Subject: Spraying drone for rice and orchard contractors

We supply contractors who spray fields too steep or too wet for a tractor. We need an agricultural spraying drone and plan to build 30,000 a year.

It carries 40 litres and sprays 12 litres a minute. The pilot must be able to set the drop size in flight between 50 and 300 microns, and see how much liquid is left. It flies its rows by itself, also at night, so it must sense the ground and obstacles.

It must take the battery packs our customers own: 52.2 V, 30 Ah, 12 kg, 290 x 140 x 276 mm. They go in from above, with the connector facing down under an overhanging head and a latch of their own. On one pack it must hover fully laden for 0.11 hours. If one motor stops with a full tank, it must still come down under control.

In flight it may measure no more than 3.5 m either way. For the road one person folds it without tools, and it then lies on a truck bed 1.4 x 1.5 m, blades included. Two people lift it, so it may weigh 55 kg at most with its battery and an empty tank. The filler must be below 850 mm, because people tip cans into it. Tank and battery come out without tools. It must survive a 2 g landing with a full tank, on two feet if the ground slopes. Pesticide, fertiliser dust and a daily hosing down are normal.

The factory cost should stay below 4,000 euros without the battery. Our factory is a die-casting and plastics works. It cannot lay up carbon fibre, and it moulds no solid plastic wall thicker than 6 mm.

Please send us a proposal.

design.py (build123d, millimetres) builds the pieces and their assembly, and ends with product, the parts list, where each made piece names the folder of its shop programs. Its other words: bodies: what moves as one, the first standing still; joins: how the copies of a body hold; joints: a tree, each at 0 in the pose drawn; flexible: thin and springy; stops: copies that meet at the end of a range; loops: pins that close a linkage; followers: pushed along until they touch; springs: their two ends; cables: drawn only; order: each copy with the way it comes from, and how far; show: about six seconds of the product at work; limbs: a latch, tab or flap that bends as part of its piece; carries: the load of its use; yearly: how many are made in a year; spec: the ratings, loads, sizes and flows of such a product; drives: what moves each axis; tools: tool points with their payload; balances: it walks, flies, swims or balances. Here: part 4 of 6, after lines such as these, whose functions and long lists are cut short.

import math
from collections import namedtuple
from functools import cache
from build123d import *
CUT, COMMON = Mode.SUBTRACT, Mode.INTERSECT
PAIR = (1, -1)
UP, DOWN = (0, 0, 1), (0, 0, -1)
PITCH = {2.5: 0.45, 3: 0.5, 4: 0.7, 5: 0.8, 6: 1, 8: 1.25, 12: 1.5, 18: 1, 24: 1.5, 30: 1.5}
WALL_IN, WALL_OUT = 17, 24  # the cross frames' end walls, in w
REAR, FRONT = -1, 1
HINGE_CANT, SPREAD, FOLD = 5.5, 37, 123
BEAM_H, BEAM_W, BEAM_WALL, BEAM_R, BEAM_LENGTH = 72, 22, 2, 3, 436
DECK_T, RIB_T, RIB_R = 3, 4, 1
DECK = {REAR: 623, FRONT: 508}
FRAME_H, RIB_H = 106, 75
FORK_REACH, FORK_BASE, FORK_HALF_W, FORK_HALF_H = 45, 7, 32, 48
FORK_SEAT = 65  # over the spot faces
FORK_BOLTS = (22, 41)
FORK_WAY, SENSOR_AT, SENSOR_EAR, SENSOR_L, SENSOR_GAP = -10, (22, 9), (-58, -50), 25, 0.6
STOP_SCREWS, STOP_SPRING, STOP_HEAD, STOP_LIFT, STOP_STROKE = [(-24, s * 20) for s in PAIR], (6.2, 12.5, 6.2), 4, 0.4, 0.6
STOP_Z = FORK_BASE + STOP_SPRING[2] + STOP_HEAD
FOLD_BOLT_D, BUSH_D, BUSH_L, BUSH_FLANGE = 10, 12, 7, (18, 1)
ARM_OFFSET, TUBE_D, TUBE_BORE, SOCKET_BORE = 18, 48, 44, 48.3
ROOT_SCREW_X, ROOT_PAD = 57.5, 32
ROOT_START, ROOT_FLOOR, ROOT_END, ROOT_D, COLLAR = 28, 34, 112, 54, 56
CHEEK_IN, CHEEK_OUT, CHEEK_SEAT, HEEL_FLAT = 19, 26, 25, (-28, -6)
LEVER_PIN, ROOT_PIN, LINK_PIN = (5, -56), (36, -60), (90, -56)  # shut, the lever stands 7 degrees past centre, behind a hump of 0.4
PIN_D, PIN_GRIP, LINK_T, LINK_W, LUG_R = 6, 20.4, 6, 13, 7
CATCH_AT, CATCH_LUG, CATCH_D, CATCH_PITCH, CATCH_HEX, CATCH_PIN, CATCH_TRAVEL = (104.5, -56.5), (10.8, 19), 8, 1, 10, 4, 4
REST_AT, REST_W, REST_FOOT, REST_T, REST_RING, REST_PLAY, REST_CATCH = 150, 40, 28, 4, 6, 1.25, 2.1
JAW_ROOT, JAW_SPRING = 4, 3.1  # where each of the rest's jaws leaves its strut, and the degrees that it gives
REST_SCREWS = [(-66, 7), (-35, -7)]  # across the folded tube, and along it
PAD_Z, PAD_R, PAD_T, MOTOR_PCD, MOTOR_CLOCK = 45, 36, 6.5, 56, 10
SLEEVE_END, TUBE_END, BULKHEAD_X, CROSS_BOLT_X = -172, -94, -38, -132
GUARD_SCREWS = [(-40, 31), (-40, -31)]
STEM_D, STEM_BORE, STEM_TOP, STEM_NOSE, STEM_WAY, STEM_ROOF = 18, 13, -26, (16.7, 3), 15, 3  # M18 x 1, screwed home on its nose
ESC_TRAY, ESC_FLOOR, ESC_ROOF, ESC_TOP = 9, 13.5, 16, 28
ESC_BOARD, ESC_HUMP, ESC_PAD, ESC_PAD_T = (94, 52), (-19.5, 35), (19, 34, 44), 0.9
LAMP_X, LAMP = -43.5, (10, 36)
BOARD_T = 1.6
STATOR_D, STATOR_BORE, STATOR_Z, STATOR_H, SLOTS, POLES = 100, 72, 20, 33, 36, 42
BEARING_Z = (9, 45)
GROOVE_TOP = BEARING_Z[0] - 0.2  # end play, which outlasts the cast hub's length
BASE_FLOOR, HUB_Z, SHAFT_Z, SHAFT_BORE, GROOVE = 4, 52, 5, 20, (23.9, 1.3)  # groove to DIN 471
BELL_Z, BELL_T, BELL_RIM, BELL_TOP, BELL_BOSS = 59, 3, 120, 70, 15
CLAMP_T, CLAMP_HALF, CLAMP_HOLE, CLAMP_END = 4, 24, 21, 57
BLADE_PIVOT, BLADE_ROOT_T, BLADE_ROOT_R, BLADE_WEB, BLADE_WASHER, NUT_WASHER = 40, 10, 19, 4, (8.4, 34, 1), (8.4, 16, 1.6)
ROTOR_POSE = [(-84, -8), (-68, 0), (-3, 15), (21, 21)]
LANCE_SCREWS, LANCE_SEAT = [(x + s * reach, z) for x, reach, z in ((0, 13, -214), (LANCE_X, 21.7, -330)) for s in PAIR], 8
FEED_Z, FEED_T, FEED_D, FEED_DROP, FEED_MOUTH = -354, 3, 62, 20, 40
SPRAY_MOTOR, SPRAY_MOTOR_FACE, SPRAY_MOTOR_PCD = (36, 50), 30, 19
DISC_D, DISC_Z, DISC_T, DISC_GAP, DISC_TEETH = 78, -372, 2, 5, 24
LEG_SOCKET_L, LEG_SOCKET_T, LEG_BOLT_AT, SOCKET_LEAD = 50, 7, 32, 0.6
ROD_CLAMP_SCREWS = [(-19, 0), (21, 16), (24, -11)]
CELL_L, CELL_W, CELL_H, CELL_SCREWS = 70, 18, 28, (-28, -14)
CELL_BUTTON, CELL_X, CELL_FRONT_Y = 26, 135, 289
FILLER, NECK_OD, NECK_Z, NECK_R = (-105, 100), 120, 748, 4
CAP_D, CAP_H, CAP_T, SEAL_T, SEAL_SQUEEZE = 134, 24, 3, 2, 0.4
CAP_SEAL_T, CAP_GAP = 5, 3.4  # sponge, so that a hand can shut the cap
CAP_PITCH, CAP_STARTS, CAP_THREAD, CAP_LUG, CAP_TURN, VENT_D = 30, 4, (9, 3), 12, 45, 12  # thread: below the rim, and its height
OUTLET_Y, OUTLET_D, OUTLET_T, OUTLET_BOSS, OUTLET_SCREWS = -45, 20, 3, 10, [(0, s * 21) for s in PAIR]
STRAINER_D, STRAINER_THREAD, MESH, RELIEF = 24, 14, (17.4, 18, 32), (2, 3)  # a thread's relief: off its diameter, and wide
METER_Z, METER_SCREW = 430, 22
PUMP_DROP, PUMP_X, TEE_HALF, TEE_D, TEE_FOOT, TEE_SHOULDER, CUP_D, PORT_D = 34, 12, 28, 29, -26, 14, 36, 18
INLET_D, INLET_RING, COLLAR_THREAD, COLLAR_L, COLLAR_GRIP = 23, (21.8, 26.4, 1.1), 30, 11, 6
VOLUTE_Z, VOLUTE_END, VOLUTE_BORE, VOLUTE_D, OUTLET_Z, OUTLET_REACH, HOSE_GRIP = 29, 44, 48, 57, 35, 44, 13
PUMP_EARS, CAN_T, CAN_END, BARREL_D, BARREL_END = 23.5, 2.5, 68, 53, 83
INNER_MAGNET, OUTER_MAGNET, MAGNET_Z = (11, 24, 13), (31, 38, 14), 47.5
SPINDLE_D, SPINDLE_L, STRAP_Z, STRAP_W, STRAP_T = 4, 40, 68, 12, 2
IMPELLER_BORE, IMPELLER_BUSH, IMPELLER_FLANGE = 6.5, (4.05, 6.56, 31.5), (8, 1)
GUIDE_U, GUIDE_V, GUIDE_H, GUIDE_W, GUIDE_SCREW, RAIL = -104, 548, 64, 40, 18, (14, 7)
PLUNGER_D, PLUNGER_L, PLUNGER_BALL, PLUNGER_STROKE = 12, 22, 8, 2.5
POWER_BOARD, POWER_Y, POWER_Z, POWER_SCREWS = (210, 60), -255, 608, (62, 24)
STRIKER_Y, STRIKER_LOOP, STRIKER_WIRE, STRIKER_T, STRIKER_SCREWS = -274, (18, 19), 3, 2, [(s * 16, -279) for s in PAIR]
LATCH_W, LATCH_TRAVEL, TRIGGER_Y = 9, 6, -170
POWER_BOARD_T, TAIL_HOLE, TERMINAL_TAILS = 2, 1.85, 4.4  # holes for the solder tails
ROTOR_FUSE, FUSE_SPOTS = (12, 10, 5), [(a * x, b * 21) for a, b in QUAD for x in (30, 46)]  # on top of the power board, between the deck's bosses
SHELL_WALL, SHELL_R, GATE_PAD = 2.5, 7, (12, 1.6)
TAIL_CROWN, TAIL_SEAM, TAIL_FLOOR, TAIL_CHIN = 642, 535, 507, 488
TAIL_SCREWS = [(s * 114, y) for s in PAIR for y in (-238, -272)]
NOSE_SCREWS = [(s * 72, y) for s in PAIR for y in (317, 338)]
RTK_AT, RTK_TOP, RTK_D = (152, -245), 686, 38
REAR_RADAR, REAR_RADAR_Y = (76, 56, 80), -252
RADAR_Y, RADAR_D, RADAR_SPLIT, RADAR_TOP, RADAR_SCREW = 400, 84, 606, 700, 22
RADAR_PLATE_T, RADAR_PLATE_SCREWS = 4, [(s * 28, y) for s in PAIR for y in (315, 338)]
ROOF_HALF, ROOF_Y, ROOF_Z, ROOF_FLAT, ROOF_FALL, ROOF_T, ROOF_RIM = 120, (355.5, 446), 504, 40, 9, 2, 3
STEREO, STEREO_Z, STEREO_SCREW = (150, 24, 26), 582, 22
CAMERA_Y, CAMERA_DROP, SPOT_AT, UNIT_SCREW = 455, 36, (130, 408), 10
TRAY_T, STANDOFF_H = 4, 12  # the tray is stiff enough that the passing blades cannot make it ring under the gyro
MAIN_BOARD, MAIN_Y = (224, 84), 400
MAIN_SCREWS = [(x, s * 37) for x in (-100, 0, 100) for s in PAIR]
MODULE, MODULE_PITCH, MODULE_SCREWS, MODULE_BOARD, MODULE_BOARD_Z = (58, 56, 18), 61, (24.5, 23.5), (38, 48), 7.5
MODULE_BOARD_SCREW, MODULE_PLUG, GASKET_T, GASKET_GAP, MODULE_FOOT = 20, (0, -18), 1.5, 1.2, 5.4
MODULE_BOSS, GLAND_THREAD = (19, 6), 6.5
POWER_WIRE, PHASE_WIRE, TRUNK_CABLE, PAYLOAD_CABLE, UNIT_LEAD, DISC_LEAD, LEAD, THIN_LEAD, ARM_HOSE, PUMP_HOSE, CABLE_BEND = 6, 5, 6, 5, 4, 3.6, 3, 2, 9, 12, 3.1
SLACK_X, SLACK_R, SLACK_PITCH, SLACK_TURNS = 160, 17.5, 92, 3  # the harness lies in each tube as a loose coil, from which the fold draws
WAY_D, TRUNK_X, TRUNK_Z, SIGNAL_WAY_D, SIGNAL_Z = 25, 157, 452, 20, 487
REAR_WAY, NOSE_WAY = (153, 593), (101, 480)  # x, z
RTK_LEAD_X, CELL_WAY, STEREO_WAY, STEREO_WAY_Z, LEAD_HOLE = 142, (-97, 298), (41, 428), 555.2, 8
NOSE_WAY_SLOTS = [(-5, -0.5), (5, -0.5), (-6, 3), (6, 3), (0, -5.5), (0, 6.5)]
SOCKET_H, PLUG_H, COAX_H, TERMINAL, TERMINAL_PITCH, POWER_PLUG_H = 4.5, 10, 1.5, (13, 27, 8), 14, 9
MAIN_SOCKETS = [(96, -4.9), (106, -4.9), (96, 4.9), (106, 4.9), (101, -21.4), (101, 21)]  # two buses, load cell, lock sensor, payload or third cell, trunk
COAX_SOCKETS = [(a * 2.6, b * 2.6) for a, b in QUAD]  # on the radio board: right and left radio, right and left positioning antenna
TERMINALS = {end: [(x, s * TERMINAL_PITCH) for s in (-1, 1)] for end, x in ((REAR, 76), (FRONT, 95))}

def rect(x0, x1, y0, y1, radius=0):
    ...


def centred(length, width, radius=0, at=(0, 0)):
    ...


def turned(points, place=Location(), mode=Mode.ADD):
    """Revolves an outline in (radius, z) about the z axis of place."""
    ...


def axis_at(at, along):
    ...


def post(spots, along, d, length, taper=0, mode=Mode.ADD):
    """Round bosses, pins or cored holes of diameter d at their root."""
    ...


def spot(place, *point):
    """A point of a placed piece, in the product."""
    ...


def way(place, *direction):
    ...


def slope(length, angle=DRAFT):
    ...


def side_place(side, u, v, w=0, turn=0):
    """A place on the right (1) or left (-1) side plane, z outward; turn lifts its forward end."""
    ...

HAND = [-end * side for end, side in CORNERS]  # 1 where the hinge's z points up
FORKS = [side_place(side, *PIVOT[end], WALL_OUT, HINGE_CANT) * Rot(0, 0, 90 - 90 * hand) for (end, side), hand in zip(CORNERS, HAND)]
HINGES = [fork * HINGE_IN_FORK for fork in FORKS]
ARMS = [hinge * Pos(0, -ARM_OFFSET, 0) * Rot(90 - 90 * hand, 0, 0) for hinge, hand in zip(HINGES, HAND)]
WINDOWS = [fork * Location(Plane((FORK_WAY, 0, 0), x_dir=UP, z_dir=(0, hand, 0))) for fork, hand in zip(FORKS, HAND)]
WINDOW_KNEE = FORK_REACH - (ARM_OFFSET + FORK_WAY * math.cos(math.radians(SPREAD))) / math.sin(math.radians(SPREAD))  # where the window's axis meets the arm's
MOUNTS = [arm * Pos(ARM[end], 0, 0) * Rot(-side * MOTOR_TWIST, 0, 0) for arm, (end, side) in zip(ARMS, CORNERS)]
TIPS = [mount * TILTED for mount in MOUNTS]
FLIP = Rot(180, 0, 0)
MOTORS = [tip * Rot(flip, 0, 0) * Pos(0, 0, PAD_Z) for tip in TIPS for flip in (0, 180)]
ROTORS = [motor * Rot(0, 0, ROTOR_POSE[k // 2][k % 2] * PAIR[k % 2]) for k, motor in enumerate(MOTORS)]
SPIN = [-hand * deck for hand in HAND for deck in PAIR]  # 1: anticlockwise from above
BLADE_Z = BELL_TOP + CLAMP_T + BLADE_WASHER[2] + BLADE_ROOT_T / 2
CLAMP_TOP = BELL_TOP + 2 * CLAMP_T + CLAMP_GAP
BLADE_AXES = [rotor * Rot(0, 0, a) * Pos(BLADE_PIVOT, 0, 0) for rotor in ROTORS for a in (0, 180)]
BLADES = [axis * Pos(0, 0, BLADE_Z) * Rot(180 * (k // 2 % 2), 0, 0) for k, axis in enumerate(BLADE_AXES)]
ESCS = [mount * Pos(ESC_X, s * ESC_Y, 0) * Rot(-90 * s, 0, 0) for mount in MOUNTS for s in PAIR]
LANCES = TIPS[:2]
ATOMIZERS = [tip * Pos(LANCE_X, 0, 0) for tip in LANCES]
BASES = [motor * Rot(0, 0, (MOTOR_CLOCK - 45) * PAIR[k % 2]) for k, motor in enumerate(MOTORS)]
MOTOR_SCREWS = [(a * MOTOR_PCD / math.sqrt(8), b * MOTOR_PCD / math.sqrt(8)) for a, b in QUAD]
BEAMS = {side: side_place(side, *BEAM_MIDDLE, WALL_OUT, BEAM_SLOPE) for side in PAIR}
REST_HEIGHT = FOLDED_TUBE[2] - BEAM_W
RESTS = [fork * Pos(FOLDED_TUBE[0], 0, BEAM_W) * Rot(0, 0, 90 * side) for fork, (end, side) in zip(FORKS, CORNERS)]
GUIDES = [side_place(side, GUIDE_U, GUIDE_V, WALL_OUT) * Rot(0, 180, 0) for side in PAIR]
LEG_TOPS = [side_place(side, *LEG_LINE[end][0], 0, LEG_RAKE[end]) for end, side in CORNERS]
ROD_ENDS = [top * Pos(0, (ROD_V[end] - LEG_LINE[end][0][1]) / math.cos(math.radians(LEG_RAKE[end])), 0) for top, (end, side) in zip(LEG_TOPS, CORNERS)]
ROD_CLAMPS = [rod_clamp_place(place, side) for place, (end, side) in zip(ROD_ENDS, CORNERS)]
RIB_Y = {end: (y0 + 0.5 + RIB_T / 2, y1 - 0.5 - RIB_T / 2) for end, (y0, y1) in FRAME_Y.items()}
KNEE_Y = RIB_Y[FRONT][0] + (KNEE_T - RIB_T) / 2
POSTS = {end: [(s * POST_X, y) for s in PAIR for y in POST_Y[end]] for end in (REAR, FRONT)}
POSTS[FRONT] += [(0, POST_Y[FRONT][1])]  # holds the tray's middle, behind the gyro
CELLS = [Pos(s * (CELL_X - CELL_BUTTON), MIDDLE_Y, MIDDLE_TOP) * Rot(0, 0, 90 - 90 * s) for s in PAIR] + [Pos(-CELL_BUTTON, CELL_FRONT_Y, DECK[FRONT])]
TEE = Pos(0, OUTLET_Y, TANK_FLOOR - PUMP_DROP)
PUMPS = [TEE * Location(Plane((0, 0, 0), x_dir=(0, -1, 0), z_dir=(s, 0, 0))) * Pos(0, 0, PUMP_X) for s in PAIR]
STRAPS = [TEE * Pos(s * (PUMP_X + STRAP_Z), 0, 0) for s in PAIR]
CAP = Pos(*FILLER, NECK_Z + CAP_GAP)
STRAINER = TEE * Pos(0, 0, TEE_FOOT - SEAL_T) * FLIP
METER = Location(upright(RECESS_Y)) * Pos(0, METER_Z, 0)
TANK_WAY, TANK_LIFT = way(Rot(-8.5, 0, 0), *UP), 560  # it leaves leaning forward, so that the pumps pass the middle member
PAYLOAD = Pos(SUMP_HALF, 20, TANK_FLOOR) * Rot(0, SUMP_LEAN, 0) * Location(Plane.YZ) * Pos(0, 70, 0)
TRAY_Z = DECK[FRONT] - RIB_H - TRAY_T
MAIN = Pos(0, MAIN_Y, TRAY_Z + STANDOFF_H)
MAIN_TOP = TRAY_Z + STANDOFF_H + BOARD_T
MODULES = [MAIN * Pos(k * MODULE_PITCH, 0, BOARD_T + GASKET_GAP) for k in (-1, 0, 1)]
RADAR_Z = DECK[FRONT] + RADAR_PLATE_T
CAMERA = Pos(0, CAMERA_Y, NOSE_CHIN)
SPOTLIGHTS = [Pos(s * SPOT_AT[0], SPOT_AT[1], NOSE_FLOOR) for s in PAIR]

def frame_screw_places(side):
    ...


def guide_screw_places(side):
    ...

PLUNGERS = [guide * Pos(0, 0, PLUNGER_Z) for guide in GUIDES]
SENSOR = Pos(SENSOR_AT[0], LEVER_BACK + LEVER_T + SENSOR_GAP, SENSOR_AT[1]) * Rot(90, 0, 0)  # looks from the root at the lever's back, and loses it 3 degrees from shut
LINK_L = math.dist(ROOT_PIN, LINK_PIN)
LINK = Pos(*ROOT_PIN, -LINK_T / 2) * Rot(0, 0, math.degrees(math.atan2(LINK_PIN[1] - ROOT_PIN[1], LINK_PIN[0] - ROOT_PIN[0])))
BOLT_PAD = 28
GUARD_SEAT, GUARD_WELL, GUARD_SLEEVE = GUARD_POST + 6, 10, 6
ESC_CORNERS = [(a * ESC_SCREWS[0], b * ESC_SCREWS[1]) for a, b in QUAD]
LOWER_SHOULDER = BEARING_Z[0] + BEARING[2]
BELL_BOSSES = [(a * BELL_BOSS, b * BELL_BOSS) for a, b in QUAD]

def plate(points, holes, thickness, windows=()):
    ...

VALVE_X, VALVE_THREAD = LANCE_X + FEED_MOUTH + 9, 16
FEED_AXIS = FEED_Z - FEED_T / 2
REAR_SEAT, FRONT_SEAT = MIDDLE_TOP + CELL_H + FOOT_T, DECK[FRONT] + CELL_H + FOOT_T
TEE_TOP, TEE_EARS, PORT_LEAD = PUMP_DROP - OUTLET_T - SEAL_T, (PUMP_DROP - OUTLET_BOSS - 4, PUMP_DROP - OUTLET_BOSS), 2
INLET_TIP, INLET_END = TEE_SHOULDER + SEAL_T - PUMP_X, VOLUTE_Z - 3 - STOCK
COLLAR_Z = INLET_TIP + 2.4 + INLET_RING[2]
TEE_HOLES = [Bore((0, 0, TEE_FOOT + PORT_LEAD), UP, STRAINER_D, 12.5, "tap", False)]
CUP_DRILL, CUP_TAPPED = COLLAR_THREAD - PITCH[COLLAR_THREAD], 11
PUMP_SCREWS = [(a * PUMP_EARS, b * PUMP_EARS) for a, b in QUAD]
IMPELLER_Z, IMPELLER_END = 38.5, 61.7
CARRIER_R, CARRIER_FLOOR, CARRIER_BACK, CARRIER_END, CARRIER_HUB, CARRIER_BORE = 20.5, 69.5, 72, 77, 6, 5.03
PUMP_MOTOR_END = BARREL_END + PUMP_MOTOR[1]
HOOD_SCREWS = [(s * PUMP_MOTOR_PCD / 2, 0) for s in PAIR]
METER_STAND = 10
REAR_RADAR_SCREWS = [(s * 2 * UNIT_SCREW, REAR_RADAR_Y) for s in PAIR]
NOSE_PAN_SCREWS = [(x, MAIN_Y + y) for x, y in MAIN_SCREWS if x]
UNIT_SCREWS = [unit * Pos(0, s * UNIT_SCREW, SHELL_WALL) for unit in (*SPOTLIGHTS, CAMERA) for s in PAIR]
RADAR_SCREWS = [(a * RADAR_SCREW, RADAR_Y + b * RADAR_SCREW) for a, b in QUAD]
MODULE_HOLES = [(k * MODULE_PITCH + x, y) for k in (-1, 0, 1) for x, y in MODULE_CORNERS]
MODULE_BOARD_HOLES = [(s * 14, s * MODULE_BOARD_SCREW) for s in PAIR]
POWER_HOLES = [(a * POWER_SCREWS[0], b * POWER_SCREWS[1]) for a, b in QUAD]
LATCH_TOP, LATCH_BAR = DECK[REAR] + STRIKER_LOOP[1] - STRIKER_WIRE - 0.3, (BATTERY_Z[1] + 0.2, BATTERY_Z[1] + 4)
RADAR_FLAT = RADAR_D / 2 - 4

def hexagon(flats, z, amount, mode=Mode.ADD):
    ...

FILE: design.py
def make_sensor_nut():
    """ISO 4035, M5 x 0.5."""
    with BuildPart() as part:
        hexagon(8, 0, 2.5)
        post([(0, 0, 0)], UP, 5, 2.5, mode=CUT)
    return part.part


def make_thermal_pad():
    """As squeezed between transistors and case."""
    return plate(centred(*ESC_PAD[1:]), [], ESC_PAD_T)

def make_vent_plug():
    with BuildPart() as part:
        hexagon(16, 0, 5)
        post([(0, 0, 0)], DOWN, 12, 8)
        post([(0, 0, 3)], DOWN, 7, 11, mode=CUT)
    return part.part


def make_coax_gland():
    with BuildPart() as part:
        hexagon(16, 0, 5)
        post([(0, 0, 0)], DOWN, VENT_D, GLAND_THREAD)
        post([(x, y, 5) for x, y in COAX_SOCKETS], DOWN, THIN_LEAD, 13, mode=CUT)
    return part.part


def make_standoff():
    with BuildPart() as part:
        turned(rect(1.5, 2.1, 0, STANDOFF_H))
    return part.part


# ---------------------------------------------------------------- places
def on(places, *local):
    return [place * each for place in places for each in local]


def at_height(spots, z, turn=Location()):
    return [Pos(x, y, z) * turn for x, y in spots]


HOME = [Location()]
WALL_T = WALL_OUT - WALL_IN
RTKS = [Pos(s * RTK_AT[0], RTK_AT[1], DECK[REAR]) * Rot(0, 0, 90 - 90 * s) for s in PAIR]
STEREO_BAR = Pos(0, RADAR_Y + RADAR_FLAT, STEREO_Z) * Rot(-90, 0, 0)
POWER = Pos(0, POWER_Y, POWER_Z)
POWER_SOCKETS = {end: [POWER * Pos(s * x, y, 0) * Rot(0, 0, 90 - 90 * s) * FLIP for s in PAIR for x, y in spots] for end, spots in TERMINALS.items()}
MODULE_BOARDS = on(MODULES, Pos(0, 0, MODULE_BOARD_Z))
MODULE_PORTS = on(MODULES, Pos(0, 0, MODULE[2] + MODULE_BOSS[1]))
GUARD_SEATS = on(TIPS, *[Pos(x, s * GUARD_SEAT, z) * Rot(-90 * s, 0, 0) for s in PAIR for x, z in GUARD_SCREWS])
HOSE_ENDS = on(PUMPS, axis_at((OUTLET_REACH - HOSE_GRIP, 0, OUTLET_Z), (1, 0, 0)))
LATCH_PINS = [ROOT_PIN, LINK_PIN]
CATCHES = on(HINGES, Pos(*CATCH_AT, CATCH_LUG[1] - 0.2))


def fork_bolt_places(row_side, z, turn=Location()):
    return [fork * Pos(a * FORK_BOLTS[0], row_side * hand * FORK_BOLTS[1], z) * turn for fork, hand in zip(FORKS, HAND) for a in PAIR]


AT = {
    "Rear frame": HOME,
    "Front frame": HOME,
    "Middle member": HOME,
    "Right beam": [BEAMS[1]],
    "Left beam": [BEAMS[-1]],
    "Beam screw": on(frame_screw_places(1) + frame_screw_places(-1), Pos(0, 0, BEAM_WALL)),
    "Battery guide": GUIDES,
    "Guide screw": on(guide_screw_places(1) + guide_screw_places(-1), Pos(0, 0, BEAM_WALL)),
    "Grommet": [axis_at((s * x, y, z), (0, 1, 0)) for y, (x, z) in ((RIB_Y[REAR][1], REAR_WAY), (RIB_Y[FRONT][1], NOSE_WAY)) for s in PAIR],
    "Trunk grommet": [axis_at((s * TRUNK_X, KNEE_Y, TRUNK_Z), (0, 1, 0)) for s in PAIR],
    "Small grommet": [axis_at((s * TRUNK_X, KNEE_Y, SIGNAL_Z), (0, 1, 0)) for s in PAIR],
    "Lead grommet": [Pos(*CELL_WAY, DECK[FRONT] - DECK_T / 2), Pos(*STEREO_WAY, STEREO_WAY_Z)],
    "Hinge grommet": on(FORKS, Pos(FORK_WAY, 0, (FORK_BASE - WALL_T) / 2)),
    "Detent": PLUNGERS,
    "Detent ball": PLUNGERS,
    "Arm rest": RESTS,
    "Rest screw": on(RESTS, *at_height(REST_SCREWS, REST_T)),
    "Hinge fork": FORKS,
    "Upper fork bolt": fork_bolt_places(1, FORK_BASE),
    "Lower fork bolt": fork_bolt_places(-1, FORK_BASE),
    "Fork nut": fork_bolt_places(-1, -WALL_T - LEG_SOCKET_T, FLIP),
    "Stop screw": on(FORKS, *at_height(STOP_SCREWS, STOP_Z - STOP_HEAD)),
    "Stop spring": on(FORKS, *at_height(STOP_SCREWS, FORK_BASE)),
    "Stop nut": on(FORKS, *at_height(STOP_SCREWS, -STOP_LIFT, FLIP)),
    "Arm sensor": on(HINGES, SENSOR),
    "Sensor nut": on(HINGES, Pos(SENSOR_AT[0], SENSOR_EAR[0], SENSOR_AT[1]) * Rot(90, 0, 0)),
    "Landing hoop": [side_place(1, 0, 0), side_place(-1, 0, 0) * Rot(0, 180, 0)],
    "Right leg socket": LEG_TOPS[:1],
    "Left leg socket": LEG_TOPS[1:2],
    "Front leg socket": LEG_TOPS[2:],
    "Leg bolt": on(LEG_TOPS, Pos(WALL_IN - 0.15, -LEG_BOLT_AT, 0) * Rot(0, 90, 0)),
    "Leg nut": on(LEG_TOPS, Pos(0.15 - WALL_IN, -LEG_BOLT_AT, 0) * Rot(0, -90, 0)),
    "Rear cross rod": [Pos(0, *spot(ROD_ENDS[0], 0, 0, 0)[1:])],
    "Front cross rod": [Pos(0, *spot(ROD_ENDS[2], 0, 0, 0)[1:])],
    "Rod clamp": ROD_CLAMPS,
    "Rod clamp cap": ROD_CLAMPS,
    "Rod clamp screw": on(ROD_CLAMPS, *at_height(ROD_CLAMP_SCREWS, 7.5)),
    "Arm root": HINGES,
    "Fold bush": on(HINGES, Pos(0, 0, CHEEK_SEAT), FLIP * Pos(0, 0, CHEEK_SEAT)),
    "Thrust washer": on(HINGES, Pos(0, 0, CHEEK_SEAT + BUSH_FLANGE[1]), FLIP * Pos(0, 0, CHEEK_SEAT + BUSH_FLANGE[1])),
    "Fold bolt": on(HINGES, Pos(0, 0, FORK_SEAT / 2)),
    "Fold nut": on(HINGES, FLIP * Pos(0, 0, FORK_SEAT / 2)),
    "Latch lever": HINGES,
    "Lever bolt": on(HINGES, Pos(*LEVER_PIN, FORK_SEAT / 2)),
    "Lever nut": on(HINGES, Pos(*LEVER_PIN, -FORK_SEAT / 2) * FLIP),
    "Latch link": on(HINGES, LINK),
    "Latch pin": on(HINGES, *at_height(LATCH_PINS, PIN_GRIP / 2)),
    "Pin clip": on(HINGES, *at_height(LATCH_PINS, -PIN_GRIP / 2 - 0.72, Rot(0, 0, 180))),
    "Safety catch": CATCHES,
    "Catch pin": CATCHES,
    "Rear arm tube": MOUNTS[:1],
    "Left rear arm tube": MOUNTS[1:2],
    "Front arm tube": MOUNTS[2:3],
    "Left front arm tube": MOUNTS[3:],
    "Root screw": on(ARMS, Pos(ROOT_SCREW_X, 0, ROOT_PAD), FLIP * Pos(ROOT_SCREW_X, 0, ROOT_PAD)),
    "Motor mount": MOUNTS,
    "Cross bolt": on(MOUNTS, Pos(CROSS_BOLT_X, 0, BOLT_PAD)),
    "Cross nut": on(MOUNTS, Pos(CROSS_BOLT_X, 0, -BOLT_PAD) * FLIP),
    "Lance stem": TIPS[:2],
    "Antenna stem": TIPS[2:],
    "Stem bush": on(TIPS, Pos(0, 0, STEM_TOP)),
    "Radio antenna": TIPS[2:],
    "Motor guard": TIPS,
    "Guard sleeve": GUARD_SEATS,
    "Guard screw": on(GUARD_SEATS, Pos(0, 0, 1)),
    "Controller tray": ESCS,
    "Controller board": on(ESCS, Pos(0, 0, ESC_TRAY)),
    "Controller socket": ESCS,
    "Thermal pad": on(ESCS, Pos(ESC_PAD[0], 0, ESC_FLOOR - ESC_PAD_T)),
    "Controller case": ESCS,
    "Lamp lens": on(ESCS, Pos(LAMP_X, 0, ESC_ROOF)),
    "Controller screw": on(ESCS, *at_height(ESC_CORNERS, ESC_ROOF)),
    "Supply plug": ESCS,
    "Motor plug": ESCS,
    "Motor base": BASES,
    "Stator": MOTORS,
    "Bearing outer ring": on(MOTORS, *[Pos(0, 0, z) for z in BEARING_Z]),
    "Bearing inner ring": on(MOTORS, *[Pos(0, 0, z) for z in BEARING_Z]),
    "Bearing spacer": on(MOTORS, Pos(0, 0, LOWER_SHOULDER)),
    "Motor screw": on(BASES, *at_height(MOTOR_SCREWS, BASE_FLOOR)),
    "Rotor bell": ROTORS,
    "Rotor yoke": ROTORS,
    "Magnet ring": ROTORS,
    "Motor shaft": ROTORS,
    "Circlip": on(ROTORS, Pos(0, 0, GROOVE_TOP - 1.25)),
    "Fan disc": ROTORS,
    "Clamp plate": on(ROTORS, Pos(0, 0, BELL_TOP), Pos(0, 0, CLAMP_TOP - CLAMP_T)),
    "Clamp spacer": on(ROTORS, Pos(0, 0, BELL_TOP + CLAMP_T)),
    "Clamp screw": on(ROTORS, *at_height(BELL_BOSSES, CLAMP_TOP)),
    "CCW blade": [place for k, place in enumerate(BLADES) if SPIN[k // 2] > 0],
    "CW blade": [place for k, place in enumerate(BLADES) if SPIN[k // 2] < 0],
    "Blade washer": on(BLADE_AXES, Pos(0, 0, BELL_TOP + CLAMP_T), Pos(0, 0, BLADE_Z + BLADE_ROOT_T / 2)),
    "Blade bolt": on(BLADE_AXES, Pos(0, 0, CLAMP_TOP)),
    "Nut washer": on(BLADE_AXES, Pos(0, 0, BELL_TOP) * FLIP),
    "Blade nut": on(BLADE_AXES, Pos(0, 0, BELL_TOP - NUT_WASHER[2]) * FLIP * Rot(0, 0, 30)),
    "Lance neck": LANCES,
    "Lance spigot": LANCES,
    "Lance shell": LANCES,
    "Lance cover": LANCES,
    "Lance screw": on(LANCES, *[Pos(x, -LANCE_SEAT, z) * Rot(90, 0, 0) for x, z in LANCE_SCREWS]),
    "Atomizer motor": ATOMIZERS,
    "Atomizer shaft": ATOMIZERS,
    "Feed plate": ATOMIZERS,
    "Atomizer screw": on(ATOMIZERS, *at_height([(0, s * SPRAY_MOTOR_PCD / 2) for s in PAIR], FEED_Z - FEED_T, FLIP)),
    "Anti-drip valve": on(LANCES, Pos(VALVE_X, 0, FEED_AXIS)),
    "Spray disc": ATOMIZERS,
    "Upper disc": ATOMIZERS,
    "Disc nut": on(ATOMIZERS, Pos(0, 0, DISC_Z) * FLIP),
    "Load cell": CELLS,
    "Cell screw": on(CELLS, *[Pos(x, 0, 13) for x in CELL_SCREWS]),
    "Tank": HOME,
    "Tank foot": [cell * Pos(CELL_BUTTON, 0, CELL_H) * Rot(0, 0, turn) for cell, turn in zip(CELLS, (180, 0, 0))],
    "Tank cap": [CAP],
    "Cap seal": [CAP * Pos(0, 0, -CAP_SEAL_T)],
    "Vent plug": [CAP * Pos(0, 0, CAP_T + 4)],
    "Tank outlet": [TEE * Pos(0, 0, PUMP_DROP)],
    "Strainer": [STRAINER],
    "Strainer mesh": [STRAINER * Pos(0, 0, -STRAINER_THREAD) * FLIP],
    "Strainer seal": [STRAINER * Pos(0, 0, -SEAL_T - SEAL_SQUEEZE / 2)],
    "Outlet seal": [TEE * Pos(0, 0, TEE_TOP - SEAL_SQUEEZE / 2)],
    "Tee": [TEE],
    "Tee screw": on([TEE], *at_height(OUTLET_SCREWS, TEE_EARS[0], FLIP)),
    "Inlet seal": on(PUMPS, Pos(0, 0, INLET_TIP - SEAL_T - SEAL_SQUEEZE / 2)),
    "Pump collar": on(PUMPS, Pos(0, 0, COLLAR_Z + COLLAR_L)),
    "Collar ring": on(PUMPS, Pos(0, 0, COLLAR_Z - INLET_RING[2])),
    "Pump housing": PUMPS,
    "Hose end": HOSE_ENDS,
    "Hose clamp": on(HOSE_ENDS, Pos(0, 0, 1)),
    "Pump O-ring": on(PUMPS, Pos(0, 0, VOLUTE_END - 0.8)),
    "Pump can": PUMPS,
    "Spindle": on(PUMPS, Pos(0, 0, CAN_END - 1.6 - SPINDLE_L)),
    "Impeller washer": on(PUMPS, Pos(0, 0, VOLUTE_Z)),
    "Impeller": PUMPS,
    "Impeller bush": on(PUMPS, Pos(0, 0, IMPELLER_END - IMPELLER_BUSH[2])),
    "Inner magnet": on(PUMPS, Pos(0, 0, MAGNET_Z)),
    "Outer magnet": on(PUMPS, Pos(0, 0, MAGNET_Z)),
    "Magnet carrier": PUMPS,
    "Pump barrel": PUMPS,
    "Pump screw": on(PUMPS, *at_height(PUMP_SCREWS, VOLUTE_END + CAN_T + 3)),
    "Pump motor": PUMPS,
    "Pump motor shaft": on(PUMPS, Pos(0, 0, CARRIER_FLOOR)),
    "Pump motor screw": on(PUMPS, *at_height([(0, x) for x, _ in HOOD_SCREWS], BARREL_END - SHELL_WALL, FLIP)),
    "Pump hood": PUMPS,
    "Hood screw": on(PUMPS, *at_height(HOOD_SCREWS, PUMP_MOTOR_END + 2)),
    "Strap eye": STRAPS,
    "Pump strap": STRAPS,
    "Meter bracket": [METER, PAYLOAD],
    "Flow meter": [METER],
    "Payload socket": [PAYLOAD],
    "Meter screw": on([METER, PAYLOAD], *[Pos(s * METER_SCREW, 0, METER_STAND + 2) for s in PAIR]),
    "Battery": HOME,
    "Battery latch": HOME,
    "Battery striker": [Pos(0, 0, DECK[REAR])],
    "Striker screw": at_height(STRIKER_SCREWS, DECK[REAR] + STRIKER_T),
    "Power board": [POWER],
    "Battery connector": [Pos(0, POWER_Y, 0)],
    "Connector seal": [Pos(0, POWER_Y, DECK[REAR])],
    "Rotor fuse": on([POWER], *at_height(FUSE_SPOTS, POWER_BOARD_T)),
    "Power terminal": POWER_SOCKETS[REAR] + POWER_SOCKETS[FRONT],
    "Straight plug": POWER_SOCKETS[REAR],
    "Angled plug": POWER_SOCKETS[FRONT],
    "Power board screw": on([POWER], *at_height(POWER_HOLES, 0, FLIP)),
    "Positioning antenna": RTKS,
    "Antenna screw": on(RTKS, *at_height([(-6, s * UNIT_SCREW) for s in PAIR], -DECK_T, FLIP)),
    "Tail cover": HOME,
    "Tail screw": at_height(TAIL_SCREWS, DECK[REAR] - DECK_T, FLIP),
    "Tail pan": HOME,
    "Pan screw": at_height(POSTS[REAR], DECK[REAR] - RIB_H - SHELL_WALL, FLIP) + at_height(NOSE_PAN_SCREWS, TRAY_Z - SHELL_WALL, FLIP),
    "Rear radar": [Pos(0, REAR_RADAR_Y, TAIL_FLOOR)],
    "Board tray": [Pos(0, 0, TRAY_Z)],
    "Tray screw": at_height(POSTS[FRONT], TRAY_Z, FLIP),
    "Standoff": on([MAIN], *at_height(MAIN_SCREWS, -STANDOFF_H)),
    "Distribution board": [MAIN],
    "Board screw": on([MAIN], *at_height(MAIN_SCREWS, BOARD_T)),
    "Module case": MODULES,
    "Module vent": MODULE_PORTS[1:],
    "Coax gland": MODULE_PORTS[:1],
    "Module gasket": on(MODULES, Pos(0, 0, -(GASKET_T + GASKET_GAP) / 2)),
    "Module screw": on([MAIN], *at_height(MODULE_HOLES, 0, FLIP)),
    "Radio board": MODULE_BOARDS[:1],
    "Avionics board": MODULE_BOARDS[1:2],
    "Spray board": MODULE_BOARDS[2:],
    "Module board screw": on(MODULE_BOARDS, *at_height(MODULE_BOARD_HOLES, 0, FLIP)),
    "Radar plate": [Pos(0, 0, DECK[FRONT])],
    "Radar screw": at_height(RADAR_PLATE_SCREWS, RADAR_Z),
    "Splash roof": HOME,
    "Roof screw": at_height(RADAR_SCREWS, ROOF_Z - ROOF_T, FLIP),
    "Radar": [Pos(0, RADAR_Y, 0)],
    "Radar scanner": [Pos(0, RADAR_Y, 0)],
    "Stereo camera": [STEREO_BAR],
    "Stereo screw": on([STEREO_BAR], *[Pos(s * STEREO_SCREW / 2, 0, 19) for s in PAIR]),
    "Nose cover": HOME,
    "Nose screw": at_height(NOSE_SCREWS, DECK[FRONT] + DECK_T),
    "Nose pan": HOME,
    "Spotlight": SPOTLIGHTS,
    "Camera yoke": [CAMERA],
    "Pilot camera": [CAMERA * Pos(0, 0, -CAMERA_DROP)],
    "Sensor screw": UNIT_SCREWS + at_height(REAR_RADAR_SCREWS, TAIL_FLOOR + SHELL_WALL),
}


# ---------------------------------------------------------------- bodies, joints and joins
CORNER_NAMES = ["rear right", "rear left", "front right", "front left"]
SIDE_NAMES = ["right", "left"]
ARM_BODIES = [f"{name} arm" for name in CORNER_NAMES]
ROTOR_NAMES = [f"{name} {deck} rotor" for name in CORNER_NAMES for deck in ("upper", "lower")]
BLADE_NAMES = [name.replace("rotor", f"blade {n}") for name in ROTOR_NAMES for n in "AB"]
BLADE_COPIES = [f"{'CCW' if SPIN[k // 2] > 0 else 'CW'} blade-{k // 4 * 2 + k % 2 + 1}" for k in range(len(BLADES))]
TUBES = ["Rear arm tube-1", "Left rear arm tube-1", "Front arm tube-1", "Left front arm tube-1"]
STEMS = ["Lance stem-1", "Lance stem-2", "Antenna stem-1", "Antenna stem-2"]
LEG_SOCKETS = ["Right leg socket-1", "Left leg socket-1", "Front leg socket-1", "Front leg socket-2"]
RODS = ["Rear cross rod-1", "Front cross rod-1"]


def share(k, units, *names):
    """The copies of these pieces that belong to unit k of so many."""
    return [f"{name}-{k * len(AT[name]) // units + i + 1}" for name in names for i in range(len(AT[name]) // units)]


def every(*names):
    return share(0, 1, *names)


def thread(d, start, end, pitch=None, male=False):
    return {"male": male, "d": d, "pitch": pitch or PITCH[d], "from": list(start), "to": list(end)}


def hinge(name, parent, child, place, at=(0, 0), **words):
    return {"name": name, "type": "hinge", "on": parent, "moves": child, "at": spot(place, *at, 0), "axis": way(place, *UP), **words}


def slide(name, parent, child, place, direction, travel, **words):
    return {"name": name, "type": "slide", "on": parent, "moves": child, "at": spot(place, 0, 0, 0), "axis": way(place, *direction), "range": [0, travel], **words}


def knee_angle(fold):
    """How far the link has turned against the lever, with the arm folded so far."""
    def off_centre(angle):
        crank, span = math.dist(LEVER_PIN, LINK_PIN), math.dist(LEVER_PIN, spot(Rot(0, 0, angle), *ROOT_PIN, 0)[:2])
        return math.degrees(math.acos((crank ** 2 + LINK_L ** 2 - span ** 2) / (2 * crank * LINK_L)))

    return -off_centre(0) - off_centre(fold)


STEM_SCREW = thread(STEM_D, (0, 0, STEM_TOP - STEM_NOSE[1]), (0, 0, -PAD_Z - 2), male=True)
UNIT_THREADS = [thread(3, (0, s * UNIT_SCREW, 0), (0, s * UNIT_SCREW, -8)) for s in PAIR]
TEE_THREADS = [thread(h.d, h.at, Vector(h.at) + Vector(h.along) * h.depth) for h in TEE_HOLES] + [thread(COLLAR_THREAD, (s * TEE_HALF, 0, 0), (s * (TEE_HALF - CUP_TAPPED), 0, 0)) for s in PAIR]
BODIES = {"frame": ["Rear frame-1"], "battery": ["Battery-1"], "battery latch": ["Battery latch-1"], "cap": every("Tank cap", "Cap seal", "Vent plug"), "scanner": ["Radar scanner-1"], "camera": ["Pilot camera-1"]}
BODIES["tank"] = every("Tank", "Tank foot", "Tank outlet", "Strainer", "Strainer mesh", "Strainer seal", "Outlet seal", "Tee", "Tee screw", "Inlet seal", "Pump collar", "Collar ring",
                       "Pump housing", "Pump O-ring", "Pump can", "Spindle", "Impeller washer", "Hose end", "Hose clamp", "Pump barrel", "Pump screw", "Pump motor", "Pump motor screw", "Pump hood",
                       "Hood screw", "Strap eye", "Pump strap", "Meter bracket", "Flow meter", "Payload socket", "Meter screw")
JOINTS = [
    {"name": "battery", "type": "slide", "on": "frame", "moves": "battery", "at": [0, GUIDE_U, GUIDE_V], "axis": UP, "range": [0, 270], "comes_out": True, "holds_by": ["Battery latch-1", "Battery striker-1"],
     "after": {"battery latch": LATCH_TRAVEL}},
    slide("battery latch", "battery", "battery latch", Pos(0, TRIGGER_Y, LATCH_BAR[0] + 2), (0, 1, 0), LATCH_TRAVEL, holds_by=["Battery-1", "Battery latch-1"]),
    # both arm hoses and the payload plug are undone before the tank is lifted; their ends are listed with the frame
    {"name": "tank", "type": "slide", "on": "frame", "moves": "tank", "at": [0, FILLER[1], FRONT_SEAT], "axis": TANK_WAY, "range": [0, TANK_LIFT], "loose": True},
    {"name": "cap", "type": "screw", "on": "tank", "moves": "cap", "at": [*FILLER, NECK_Z], "axis": UP, "pitch": CAP_PITCH, "range": [0, CAP_TURN], "comes_out": True, "holds_by": ["Cap seal-1", "Tank-1"]},
    hinge("radar", "frame", "scanner", Pos(0, RADAR_Y, RADAR_SPLIT)),
    hinge("camera tilt", "frame", "camera", AT["Pilot camera"][0] * Rot(0, 90, 0), range=[-90, 0]),
]
DRIVES = [{"joint": "radar", "by": ["Radar-1", "Radar scanner-1"], "rated": 0.03, "peak": 0.08, "speed": 5400},
          {"joint": "camera tilt", "by": ["Camera yoke-1", "Pilot camera-1"], "rated": 0.05, "peak": 0.1, "speed": 60}]
# Stems, plungers, stop screws and all machine screws without a lock nut are set in threadlocker, and bearings in retaining compound; listed as threads and press fits only
JOINS = [["Tank-1", lug, "weld"] for lug in every("Tank foot", "Tank outlet", "Strap eye", "Meter bracket")]
JOINS += [[each, "Board tray-1", "press"] for each in every("Standoff")] + [[each, "Power board-1", "solder"] for each in every("Battery connector", "Power terminal", "Rotor fuse")]
JOINS += [["Cap seal-1", "Tank cap-1", "press"], ["Strainer mesh-1", "Strainer-1", "press"], ["Connector seal-1", "Rear frame-1", "glue"]]
JOINS += [[plug, socket, "press"] for plug, socket in zip(every("Straight plug", "Angled plug"), every("Power terminal"))]
JOINS += [[each, wall, "snap"] for each, wall in zip(every("Grommet", "Trunk grommet", "Small grommet", "Lead grommet"), ["Rear frame-1"] * 2 + ["Front frame-1"] * 7 + ["Nose cover-1"])]
LOOPS, STOPS, FOLLOWERS, LIMBS, SPRINGS = [], [], [], [], []
PARK = [10, 50] * 2 + [20, 10] * 2  # how far the folded blades of each rotor point outward from their arm; without the holders that draw them in for transport
ROTORS_PARKED = {name: (SPIN[k] * (90 + PARK[k] * HAND[k // 2] - ROTOR_POSE[k // 2][k % 2]) + 180) % 360 - 180 for k, name in enumerate(ROTOR_NAMES)}
BLADES_FOLDED = {name: 90 * PAIR[k % 2] for k, name in enumerate(BLADE_NAMES)}
# Each arm folds from 0 to FOLD. Shut, its latch stands past centre, holds it on the sprung stop screws and is pinned by the safety catch;
# a hand draws the catch, lifts the lever and then swings the arm into its rest.
LATCH_FOLDED = round(knee_angle(FOLD), 2)
for k, (name, arm) in enumerate(zip(CORNER_NAMES, ARM_BODIES)):
    root, mount, lever, link, rest, catch, catch_pin = share(k, 4, "Arm root", "Motor mount", "Latch lever", "Latch link", "Arm rest", "Safety catch", "Catch pin")
    first = {joint: angle for joint, angle in {**ROTORS_PARKED, **BLADES_FOLDED}.items() if SIDE_NAMES[k % 2] in joint} | {f"{front} latch": LATCH_FOLDED for front in CORNER_NAMES[k + 2:k + 3]}
    pins = share(k, 4, "Latch pin", "Pin clip")
    BODIES[arm] = [root, mount, TUBES[k], STEMS[k], catch, *pins[::2], *share(k, 4, "Fold bush", "Thrust washer", "Root screw", "Arm sensor", "Sensor nut", "Cross bolt", "Cross nut", "Stem bush", "Motor guard", "Guard sleeve", "Guard screw", "Controller tray", "Controller board", "Thermal pad",
                                                                        "Controller socket", "Supply plug", "Motor plug", "Controller case", "Lamp lens", "Controller screw", "Motor base", "Stator", "Bearing outer ring", "Motor screw")]
    BODIES[arm] += share(k, 2, "Lance neck", "Lance spigot", "Lance shell", "Lance cover", "Lance screw", "Atomizer motor", "Feed plate", "Atomizer screw", "Anti-drip valve") if k < 2 else share(k - 2, 2, "Radio antenna")
    BODIES[f"{name} lever"], BODIES[f"{name} link"], BODIES[f"{name} catch"] = [lever, *pins[1::2]], [link], [catch_pin]
    JOINTS += [hinge(f"{name} fold", "frame", arm, HINGES[k], holds_by=[rest, TUBES[k]]),
               slide(f"{name} catch", arm, f"{name} catch", CATCHES[k], UP, CATCH_TRAVEL, holds_by=[catch, catch_pin]),
               hinge(f"{name} lever", "frame", f"{name} lever", HINGES[k], LEVER_PIN),
               hinge(f"{name} latch", f"{name} lever", f"{name} link", HINGES[k], LINK_PIN, range=[LATCH_FOLDED, 0], holds_by=[catch_pin, lever], after={**first, **{f"{each} catch": CATCH_TRAVEL for each in CORNER_NAMES[k::2]}})]
    LOOPS += [{"between": [f"{name} link", arm], "at": spot(HINGES[k], *ROOT_PIN, 0), "axis": way(HINGES[k], *UP)}]
    STOPS += [{"joint": f"{name} fold", "at": 0, "between": [root, f"Stop screw-{2 * k + 1}"]}, {"joint": f"{name} fold", "at": FOLD, "between": [TUBES[k], rest]}, {"joint": f"{name} latch", "at": 0, "between": [lever, root]}]
    for n, (x, y), screw, nut, spring in zip("AB", STOP_SCREWS, *[share(k, 4, f"Stop {each}") for each in ("screw", "nut", "spring")]):
        stop, seat = f"{name} stop {n}", FORKS[k] * Pos(x, y, FORK_BASE)
        BODIES[stop] = [screw, nut]
        JOINTS += [slide(stop, "frame", stop, seat, DOWN, STOP_STROKE) | {"range": [-STOP_LIFT, STOP_STROKE]}]
        FOLLOWERS += [{"joint": stop, "between": [screw, root], "toward": -1}]
        SPRINGS += [{"copy": spring, "from": ["frame", spot(seat, 0, 0, 0)], "to": [stop, spot(seat, 0, 0, STOP_SPRING[2])]}]
    for s, jaw in zip(PAIR, (f"{name} jaw", f"{name} second jaw")):
        box = [[x, end * REST_W, REST_HEIGHT + end * (TUBE_D / 2 + REST_PLAY + REST_RING)] for x, end in zip(sorted((s * JAW_ROOT, s * 33)), (-1, 1))]
        LIMBS += [{"name": jaw, "of": rest, "box": box, "at": spot(RESTS[k], s * JAW_ROOT, 0, REST_HEIGHT - TUBE_D / 2 - REST_PLAY - REST_RING / 2), "axis": way(RESTS[k], 0, s, 0), "range": [0, JAW_SPRING]}]
        FOLLOWERS += [{"joint": jaw, "between": [jaw, TUBES[k]], "toward": -1}]
    JOINS += [[TUBES[k], root, "glue"], [TUBES[k], mount, "glue"], [f"Stem bush-{k + 1}", mount, "glue"], [f"Hinge grommet-{k + 1}", ("Rear frame-1", "Front frame-1")[k // 2], "snap"], *[[bush, root, "press"] for bush in share(k, 4, "Fold bush")]]
    JOINS += [[half, other, "clamp"] for half in share(k, 4, "Rod clamp", "Rod clamp cap") for other in (f"Landing hoop-{k % 2 + 1}", RODS[k // 2])]
for k, name in enumerate(ROTOR_NAMES):
    base, stator, bell, yoke, magnets, shaft, case, lens, pad = share(k, 8, "Motor base", "Stator", "Rotor bell", "Rotor yoke", "Magnet ring", "Motor shaft", "Controller case", "Lamp lens", "Thermal pad")
    BODIES[name] = [bell, yoke, magnets, shaft, *share(k, 8, "Bearing inner ring", "Bearing spacer", "Circlip", "Fan disc", "Clamp plate", "Clamp spacer", "Clamp screw", "Blade washer", "Blade bolt", "Nut washer", "Blade nut")]
    JOINTS += [hinge(name, ARM_BODIES[k // 2], name, MOTORS[k] * Pos(0, 0, STATOR_Z) * Rot(90 - 90 * SPIN[k] * PAIR[k % 2], 0, 0))]
    DRIVES += [{"joint": name, "by": [stator, magnets], "rated": 12, "peak": 20, "speed": 12000}]  # 0.2 N m an ampere: 60 A for good, 100 A for 180 s; 2,000 rpm under load
    JOINS += [[stator, base, "glue"], [magnets, yoke, "glue"], [yoke, bell, "glue"], [shaft, bell, "press"], [lens, case, "glue"], [pad, case, "glue"]]
    JOINS += [[*share(k, 8, other, "Controller socket"), join] for other, join in (("Controller board", "solder"), ("Supply plug", "press"), ("Motor plug", "press"))]
    JOINS += [[each, base, "press"] for each in share(k, 8, "Bearing outer ring")] + [[each, shaft, "press"] for each in share(k, 8, "Bearing inner ring")]
for k, name in enumerate(BLADE_NAMES):
    BODIES[name] = [BLADE_COPIES[k]]
    JOINTS += [hinge(name, ROTOR_NAMES[k // 2], name, BLADES[k], range=[-100, 100], holds_by=[f"Blade washer-{2 * k + 1}", BLADE_COPIES[k]])]

for k, name in enumerate(SIDE_NAMES):
    motor, shaft, carrier, outer, inner, impeller, bush, strap, barrel = share(k, 2, "Pump motor", "Pump motor shaft", "Magnet carrier", "Outer magnet", "Inner magnet", "Impeller", "Impeller bush", "Pump strap", "Pump barrel")
    BODIES[f"{name} pump"] = [shaft, carrier, outer, inner, impeller, bush]  # the impeller follows through the can by magnetism alone; one body
    BODIES[f"{name} detent"] = share(k, 2, "Detent ball")
    JOINTS += [slide(f"{name} detent", "frame", f"{name} detent", PLUNGERS[k], DOWN, PLUNGER_STROKE)]
    FOLLOWERS += [{"joint": f"{name} detent", "between": [f"Detent ball-{k + 1}", "Battery-1"], "toward": -1}]
    BODIES[f"{name} disc"] = share(k, 2, "Atomizer shaft", "Spray disc", "Upper disc", "Disc nut")
    JOINTS += [hinge(f"{name} pump", "tank", f"{name} pump", PUMPS[k] * Pos(0, 0, BARREL_END)), hinge(f"{name} disc", ARM_BODIES[k], f"{name} disc", ATOMIZERS[k] * Pos(0, 0, FEED_Z))]
    DRIVES += [{"joint": f"{name} pump", "by": [motor, shaft], "rated": 0.15, "peak": 0.3, "speed": 54000},
               {"joint": f"{name} disc", "by": share(k, 2, "Atomizer motor", "Atomizer shaft"), "rated": 0.24, "peak": 0.3, "speed": 84000}]  # 6 L/min take 0.22 N m at 14,000 rpm
    JOINS += [[carrier, shaft, "glue"], [outer, carrier, "glue"], [impeller, inner, "overmould"], [bush, impeller, "press"], [*share(k, 2, "Upper disc", "Spray disc"), "weld"],
              [strap, barrel, "tie"],  # the strap is stretched and hooked shut; without its hook
              *[[*share(k, 2, half, other), "clamp"] for half in ("Lance shell", "Lance cover") for other in ("Lance spigot", "Atomizer motor")],
              [*share(k, 2, "Hose end", "Pump housing"), "press"], [*share(k, 2, "Hose clamp", "Hose end"), "crimp"],  # the hose end is one with the hose under cables
              *[[*share(k, 2, "Lance neck", tube), "glue"] for tube in ("Lance stem", "Lance spigot")], [*share(k, 2, "Radio antenna", "Antenna stem"), "glue"]]


# ---------------------------------------------------------------- order of assembly
def put(copies, direction=UP, travel=40):
    """One step for each way that these copies come from; direction is in each copy's own coordinates."""
    steps = {}
    for copy in [copies] if isinstance(copies, str) else copies:
        name, _, number = copy.rpartition("-")
        steps.setdefault(tuple(round(v, 6) + 0.0 for v in way(AT[name][int(number) - 1], *direction)), []).append(copy)
    return [{"put": names, "from": list(origin), "travel": travel} for origin, names in steps.items()]


def stack(k, units, names, direction=UP, travel=40):
    """Unit k's copies of these pieces, one piece after the other."""
    return [step for name in names for step in put(share(k, units, name), direction, travel)]


def aside(name, steps, place, direction=UP, travel=60):
    """Built as a group, then put on."""
    return [{"group": name, "steps": [{"put": steps[0]["put"]}, *steps[1:]]}, {"put": [f"@{name}"], "from": list(way(place, *direction)), "travel": travel}]


def motor_steps(k):
    outer, inner = share(k, 8, "Bearing outer ring"), share(k, 8, "Bearing inner ring")
    bell = stack(k, 8, ["Rotor bell", "Motor shaft"], UP, 70) + stack(k, 8, ["Rotor yoke", "Magnet ring"], DOWN, 60)
    motor = stack(k, 8, ["Motor base", "Stator"]) + put([outer[0], inner[0]], DOWN, 20) + stack(k, 8, ["Bearing spacer"]) + put([outer[1], inner[1]], UP, 15)
    motor += aside(f"bell {k + 1}", bell, MOTORS[k]) + stack(k, 8, ["Circlip"], DOWN, 12)
    return aside(f"motor {k + 1}", motor, MOTORS[k], UP, 20) + stack(k, 8, ["Motor screw"], UP, 80)


def propeller_steps(k):
    plates, washers = share(k, 8, "Clamp plate"), share(k, 8, "Blade washer")
    blades = put(BLADE_COPIES[2 * k:2 * k + 2], (0, 0, PAIR[k % 2]), 20)
    steps = put(plates[0]) + stack(k, 8, ["Clamp spacer"]) + put(washers[::2]) + blades + put(washers[1::2]) + put(plates[1]) + stack(k, 8, ["Blade bolt"]) + stack(k, 8, ["Nut washer", "Blade nut"], UP, 15)
    return stack(k, 8, ["Fan disc"], UP, 15) + aside(f"propeller {k + 1}", steps, MOTORS[k], UP, 20) + stack(k, 8, ["Clamp screw"])


def fork_steps(k):
    return aside(f"fork {k + 1}", stack(k, 4, ["Hinge fork", "Stop spring", "Stop screw", "Stop nut"], UP, 30), FORKS[k], UP, 34)


def arm_steps(k):
    ahead, back = (1, 0, 0), (-1, 0, 0)
    steps = stack(k, 4, ["Arm root", "Fold bush", "Thrust washer"], UP, 12) + stack(k, 4, ["Arm sensor", "Sensor nut"], UP, 20) + put(TUBES[k], ahead, 90) + stack(k, 4, ["Root screw"], UP, 12)
    steps += stack(k, 4, ["Motor mount"], ahead, 90) + stack(k, 4, ["Cross bolt", "Cross nut"], UP, 70)
    steps += stack(k, 4, ["Stem bush"], UP, 10)
    pins, clips = share(k, 4, "Latch pin"), share(k, 4, "Pin clip")
    steps += stack(k, 4, ["Latch link"], (0, -1, 0), 20) + put(pins[0]) + put(clips[0], back, 9) + stack(k, 4, ["Latch lever"], (0, -1, 0), 25) + put(pins[1]) + put(clips[1], back, 9)
    steps += put(share(k, 4, "Safety catch", "Catch pin"), UP, 15)
    for m in (2 * k, 2 * k + 1):
        case = stack(m, 8, ["Controller case", "Lamp lens"], UP, 15) + stack(m, 8, ["Thermal pad"], DOWN, 10)
        steps += stack(m, 8, ["Controller tray"], UP, 15) + aside(f"controller board {m + 1}", stack(m, 8, ["Controller board", "Controller socket"], DOWN, 10), ESCS[m], UP, 15)
        steps += aside(f"controller case {m + 1}", case, ESCS[m], UP, 15) + stack(m, 8, ["Controller screw"]) + motor_steps(m) + stack(m, 8, ["Supply plug", "Motor plug"], ahead, 8)
    steps += stack(k, 4, ["Motor guard"], ahead, 130) + stack(k, 4, ["Guard sleeve", "Guard screw"], UP, 30)
    return aside(ARM_BODIES[k], steps, HINGES[k], ahead, 50) + stack(k, 4, ["Fold bolt", "Lever bolt"], UP, 80) + stack(k, 4, ["Fold nut", "Lever nut"], UP, 14)


def lance_steps(k):
    disc = stack(k, 2, ["Spray disc", "Upper disc"], UP, 10)
    unit = put(share(k, 2, "Atomizer motor", "Atomizer shaft")) + stack(k, 2, ["Feed plate"], DOWN) + stack(k, 2, ["Atomizer screw"], UP, 30) + stack(k, 2, ["Anti-drip valve"], (1, 0, 0), 10)
    unit += aside(f"disc {k + 1}", disc, LANCES[k], DOWN, 20) + stack(k, 2, ["Disc nut"], UP, 10)
    return (stack(k, 2, ["Lance neck", "Lance spigot"], DOWN, 30) + stack(k, 2, ["Lance shell"], (0, 1, 0)) + aside(f"atomizer {k + 1}", unit, LANCES[k], (0, -1, 0), 45)
            + stack(k, 2, ["Lance cover"], (0, -1, 0)) + stack(k, 2, ["Lance screw"]))


def hoop_steps(k):
    steps = put(f"Landing hoop-{k + 1}") + put(LEG_SOCKETS[k::2], (0, 1, 0), 55) + stack(k, 4, ["Leg bolt", "Leg nut"], UP, 45) + stack(k + 2, 4, ["Leg bolt", "Leg nut"], UP, 45)
    return aside(f"{SIDE_NAMES[k]} hoop", steps, AT["Landing hoop"][k], (0, -1, 0), 30)


def pump_steps(k):
    can = stack(k, 2, ["Pump can", "Spindle"], DOWN, 45) + aside(f"impeller {k + 1}", stack(k, 2, ["Inner magnet", "Impeller"], DOWN, 20) + stack(k, 2, ["Impeller bush"], DOWN, 35), PUMPS[k], DOWN, 40)
    can += stack(k, 2, ["Impeller washer"], DOWN, 10)
    drive = put(share(k, 2, "Pump motor", "Pump motor shaft")) + stack(k, 2, ["Pump barrel"], DOWN, 20) + stack(k, 2, ["Pump motor screw"], UP, 50)
    drive += aside(f"coupling {k + 1}", stack(k, 2, ["Magnet carrier", "Outer magnet"], DOWN, 20), PUMPS[k], DOWN, 35)
    housing = stack(k, 2, ["Pump housing", "Pump collar", "Collar ring"], DOWN, 25)
    return (stack(k, 2, ["Inlet seal"], UP, 20) + aside(f"housing {k + 1}", housing, PUMPS[k], UP, 20) + stack(k, 2, ["Pump O-ring"], UP, 20) + aside(f"can {k + 1}", can, PUMPS[k], UP, 20) + aside(f"pump drive {k + 1}", drive, PUMPS[k], UP, 25)
            + stack(k, 2, ["Pump screw", "Pump hood", "Hood screw", "Hose end", "Hose clamp"], UP, 50))


def module_steps(k, board_name):
    steps = stack(k, 3, ["Module case"]) + put(every("Coax gland", "Module vent")[k]) + put(f"{board_name}-1", DOWN, 15) + stack(k, 3, ["Module board screw"], UP, 20)
    return stack(k, 3, ["Module gasket"], UP, 5) + aside(f"module {k + 1}", steps, MODULES[k], UP, 30) + stack(k, 3, ["Module screw"], UP, 12)


def all_of(names, direction=UP, travel=40):
    return stack(0, 1, names, direction, travel)


def for_each(steps_of, count):
    return [step for k in range(count) for step in steps_of(k)]


WORLD = Location()
ORDER = [
    {"put": ["Rear frame-1"]}, *put("Right beam-1"), *put("Middle member-1", (-1, 0, 0)), *put("Front frame-1", (-1, 0, 0)), *all_of(["Grommet", "Trunk grommet", "Small grommet"], UP, 10),
    *all_of(["Left beam", "Beam screw", "Battery guide", "Guide screw", "Arm rest", "Rest screw", "Load cell", "Cell screw"], UP, 34),
    *for_each(fork_steps, 4), *all_of(["Upper fork bolt", "Hinge grommet"], UP, 34),
    *aside("power board", all_of(["Power board", "Rotor fuse", "Battery connector", "Power terminal"]), WORLD, DOWN, 130),
    *all_of(["Power board screw", "Angled plug", "Straight plug", "Connector seal", "Battery striker", "Striker screw", "Positioning antenna", "Antenna screw"], UP, 30),
    *put("Tail cover-1", UP, 160), *all_of(["Tail screw"], UP, 20),
    *aside("radar", [*put(every("Radar", "Radar scanner")), *all_of(["Radar plate", "Splash roof"], DOWN), *all_of(["Roof screw"])], WORLD), *all_of(["Radar screw"]),
    *aside("electronics", [*all_of(["Board tray", "Standoff"]), *aside("distribution board", [*put("Distribution board-1"), *module_steps(0, "Radio board"), *module_steps(1, "Avionics board"), *module_steps(2, "Spray board")], WORLD),
                           *all_of(["Board screw"])], WORLD, DOWN), *all_of(["Tray screw"], UP, 15),
    *put("Nose cover-1", UP, 260), *all_of(["Nose screw"], UP, 80), *all_of(["Stereo camera", "Stereo screw"]),
    *all_of(["Lead grommet"], UP, 10),  # round their leads, once the plugs are through
    *for_each(hoop_steps, 2), *all_of(["Lower fork bolt", "Fork nut"], UP, 32),
    *put(every("Rod clamp")[::2], DOWN), *put(every("Rod clamp cap")[1::2]), *[{"put": [rod], "from": list(way(ROD_CLAMPS[2 * k], *UP)), "travel": 20} for k, rod in enumerate(RODS)],
    *put(every("Rod clamp")[1::2], DOWN), *put(every("Rod clamp cap")[::2]), *all_of(["Rod clamp screw"]),
    *for_each(arm_steps, 4),
    *aside("tail pan", [*put("Tail pan-1"), *put("Rear radar-1", DOWN), *stack(3, 4, ["Sensor screw"])], WORLD, DOWN), *stack(0, 2, ["Pan screw"], UP, 50),
    *aside("nose pan", [*put("Nose pan-1"), *all_of(["Spotlight"], DOWN), *put(every("Camera yoke", "Pilot camera"), DOWN), *put(every("Sensor screw")[:6])], WORLD, DOWN), *stack(1, 2, ["Pan screw"], UP, 20),
    *for_each(propeller_steps, 8), *put(STEMS, DOWN, 110), *all_of(["Radio antenna"], DOWN, 20), *for_each(lance_steps, 2),
    {"group": "tank", "steps": [{"put": ["Tank-1"]}, *all_of(["Tank foot", "Tank outlet", "Strap eye"], DOWN, 10), *all_of(["Meter bracket", "Flow meter", "Payload socket", "Meter screw"], UP, 70), *put("Outlet seal-1", DOWN, 10),
                                *aside("pumps", [*put("Tee-1"), *for_each(pump_steps, 2)], WORLD, DOWN, 20),
                                *all_of(["Tee screw"], UP, 20), *aside("strainer", [*all_of(["Strainer", "Strainer seal"], DOWN), *put("Strainer mesh-1")], WORLD, DOWN),
                                {"put": every("Pump strap"), "in_place": "tied"}]},
    {"put": ["@tank"], "from": TANK_WAY, "travel": TANK_LIFT},
    {"group": "cap", "steps": [{"put": ["Tank cap-1"]}, *put("Vent plug-1"), *put("Cap seal-1", DOWN)]},
    {"put": ["@cap"], "path": [[0, 0, CAP_PITCH * CAP_TURN / 360], [0, 0, 25]], "lead": CAP_PITCH, "at": [*FILLER, NECK_Z]},
    {"put": every("Battery", "Battery latch"), "from": UP, "travel": 340, "aside": {"Battery latch-1": [0, LATCH_TRAVEL, 0]}},
    *put(every("Detent", "Detent ball"), DOWN, 60),  # the plungers are set against a seated battery, and keep it from rattling
]


# ---------------------------------------------------------------- cables and hoses
def cable(d, finish, *runs):
    """A run is a body and its corners, which are rounded to a little over three diameters; a corner on no body lies free in a hinge."""
    nodes = [(body, Vector(point)) for body, *points in runs for point in points]
    ways = [(b - a).normalized() for (_, a), (_, b) in zip(nodes, nodes[1:])]
    through = []
    for (body, corner), before, after in zip(nodes, ways[:1] + ways, ways + ways[-1:]):
        reach = slope(CABLE_BEND * d, before.get_angle(after) / 2)
        if body:
            through += [(body, corner - before * reach, before), (body, corner + after * reach, after)] if reach > 0.3 else [(body, corner, after)]
    return {"d": d, "finish": finish, "through": [[body, [round(v, 2) for v in at], [round(v, 4) for v in along]] for body, at, along in through]}


def trace(place, *points):
    return [spot(place, *point) for point in points]


def sided(side, *points):
    return [(side * x, y, z) for x, y, z in points]


def through_window(k, window, start):
    """From inside the frame through the grommet in the fork's window, round the main bolt and into the arm's root."""
    y, z = window
    knee = WINDOW_KNEE + slope(HAND[k] * y, SPREAD / 2)
    return [("frame", *trace(WINDOWS[k], (start, y, z), (FORK_BASE, y, z))), (None, spot(WINDOWS[k], knee, y, z)), (ARM_BODIES[k], spot(ARMS[k], ROOT_FLOOR, y, z))]


def through_arm(k, window, clock, tube, start):
    """On along the tube, through the coil of slack, which it enters at that angle, and past the cross bolt."""
    coil = [spot(ARMS[k] * Rot(clock + 90 * n, 0, 0), SLACK_X + n * SLACK_PITCH / 4, SLACK_R, 0) for n in range(4 * SLACK_TURNS + 1)]
    return [*through_window(k, window, start), (ARM_BODIES[k], spot(ARMS[k], ROOT_END, *window), *coil, spot(MOUNTS[k], SLEEVE_END, *tube))]


def into_nose(side, slot, height=SOCKET_H):
    """From a socket at one end of the distribution board back through the front frame's far rib."""
    (x, y), (dx, dz) = MAIN_SOCKETS[slot], NOSE_WAY_SLOTS[slot]
    z = NOSE_WAY[1] + dz
    return sided(side, (x, MAIN_Y + y, MAIN_TOP + height), (x, MAIN_Y + y, z), (NOSE_WAY[0] + dx, 358, z), (NOSE_WAY[0] + dx, 334, z))


def from_radio(socket, side):
    """A coaxial lead from the radio board up through its gland, and back through the front frame's far rib."""
    (x, y), dx = COAX_SOCKETS[socket], 5 * PAIR[socket // 2]
    start, z = spot(MODULE_BOARDS[0], x, y, BOARD_T + COAX_H), NOSE_WAY[1] - 5.5
    return [start, (*start[:2], 491 - 2.5 * socket), *sided(side, (NOSE_WAY[0] + dx - 12, 372 + dx / 2, z + 3), (NOSE_WAY[0] + dx, 362, z), (NOSE_WAY[0] + dx, 334, z))]
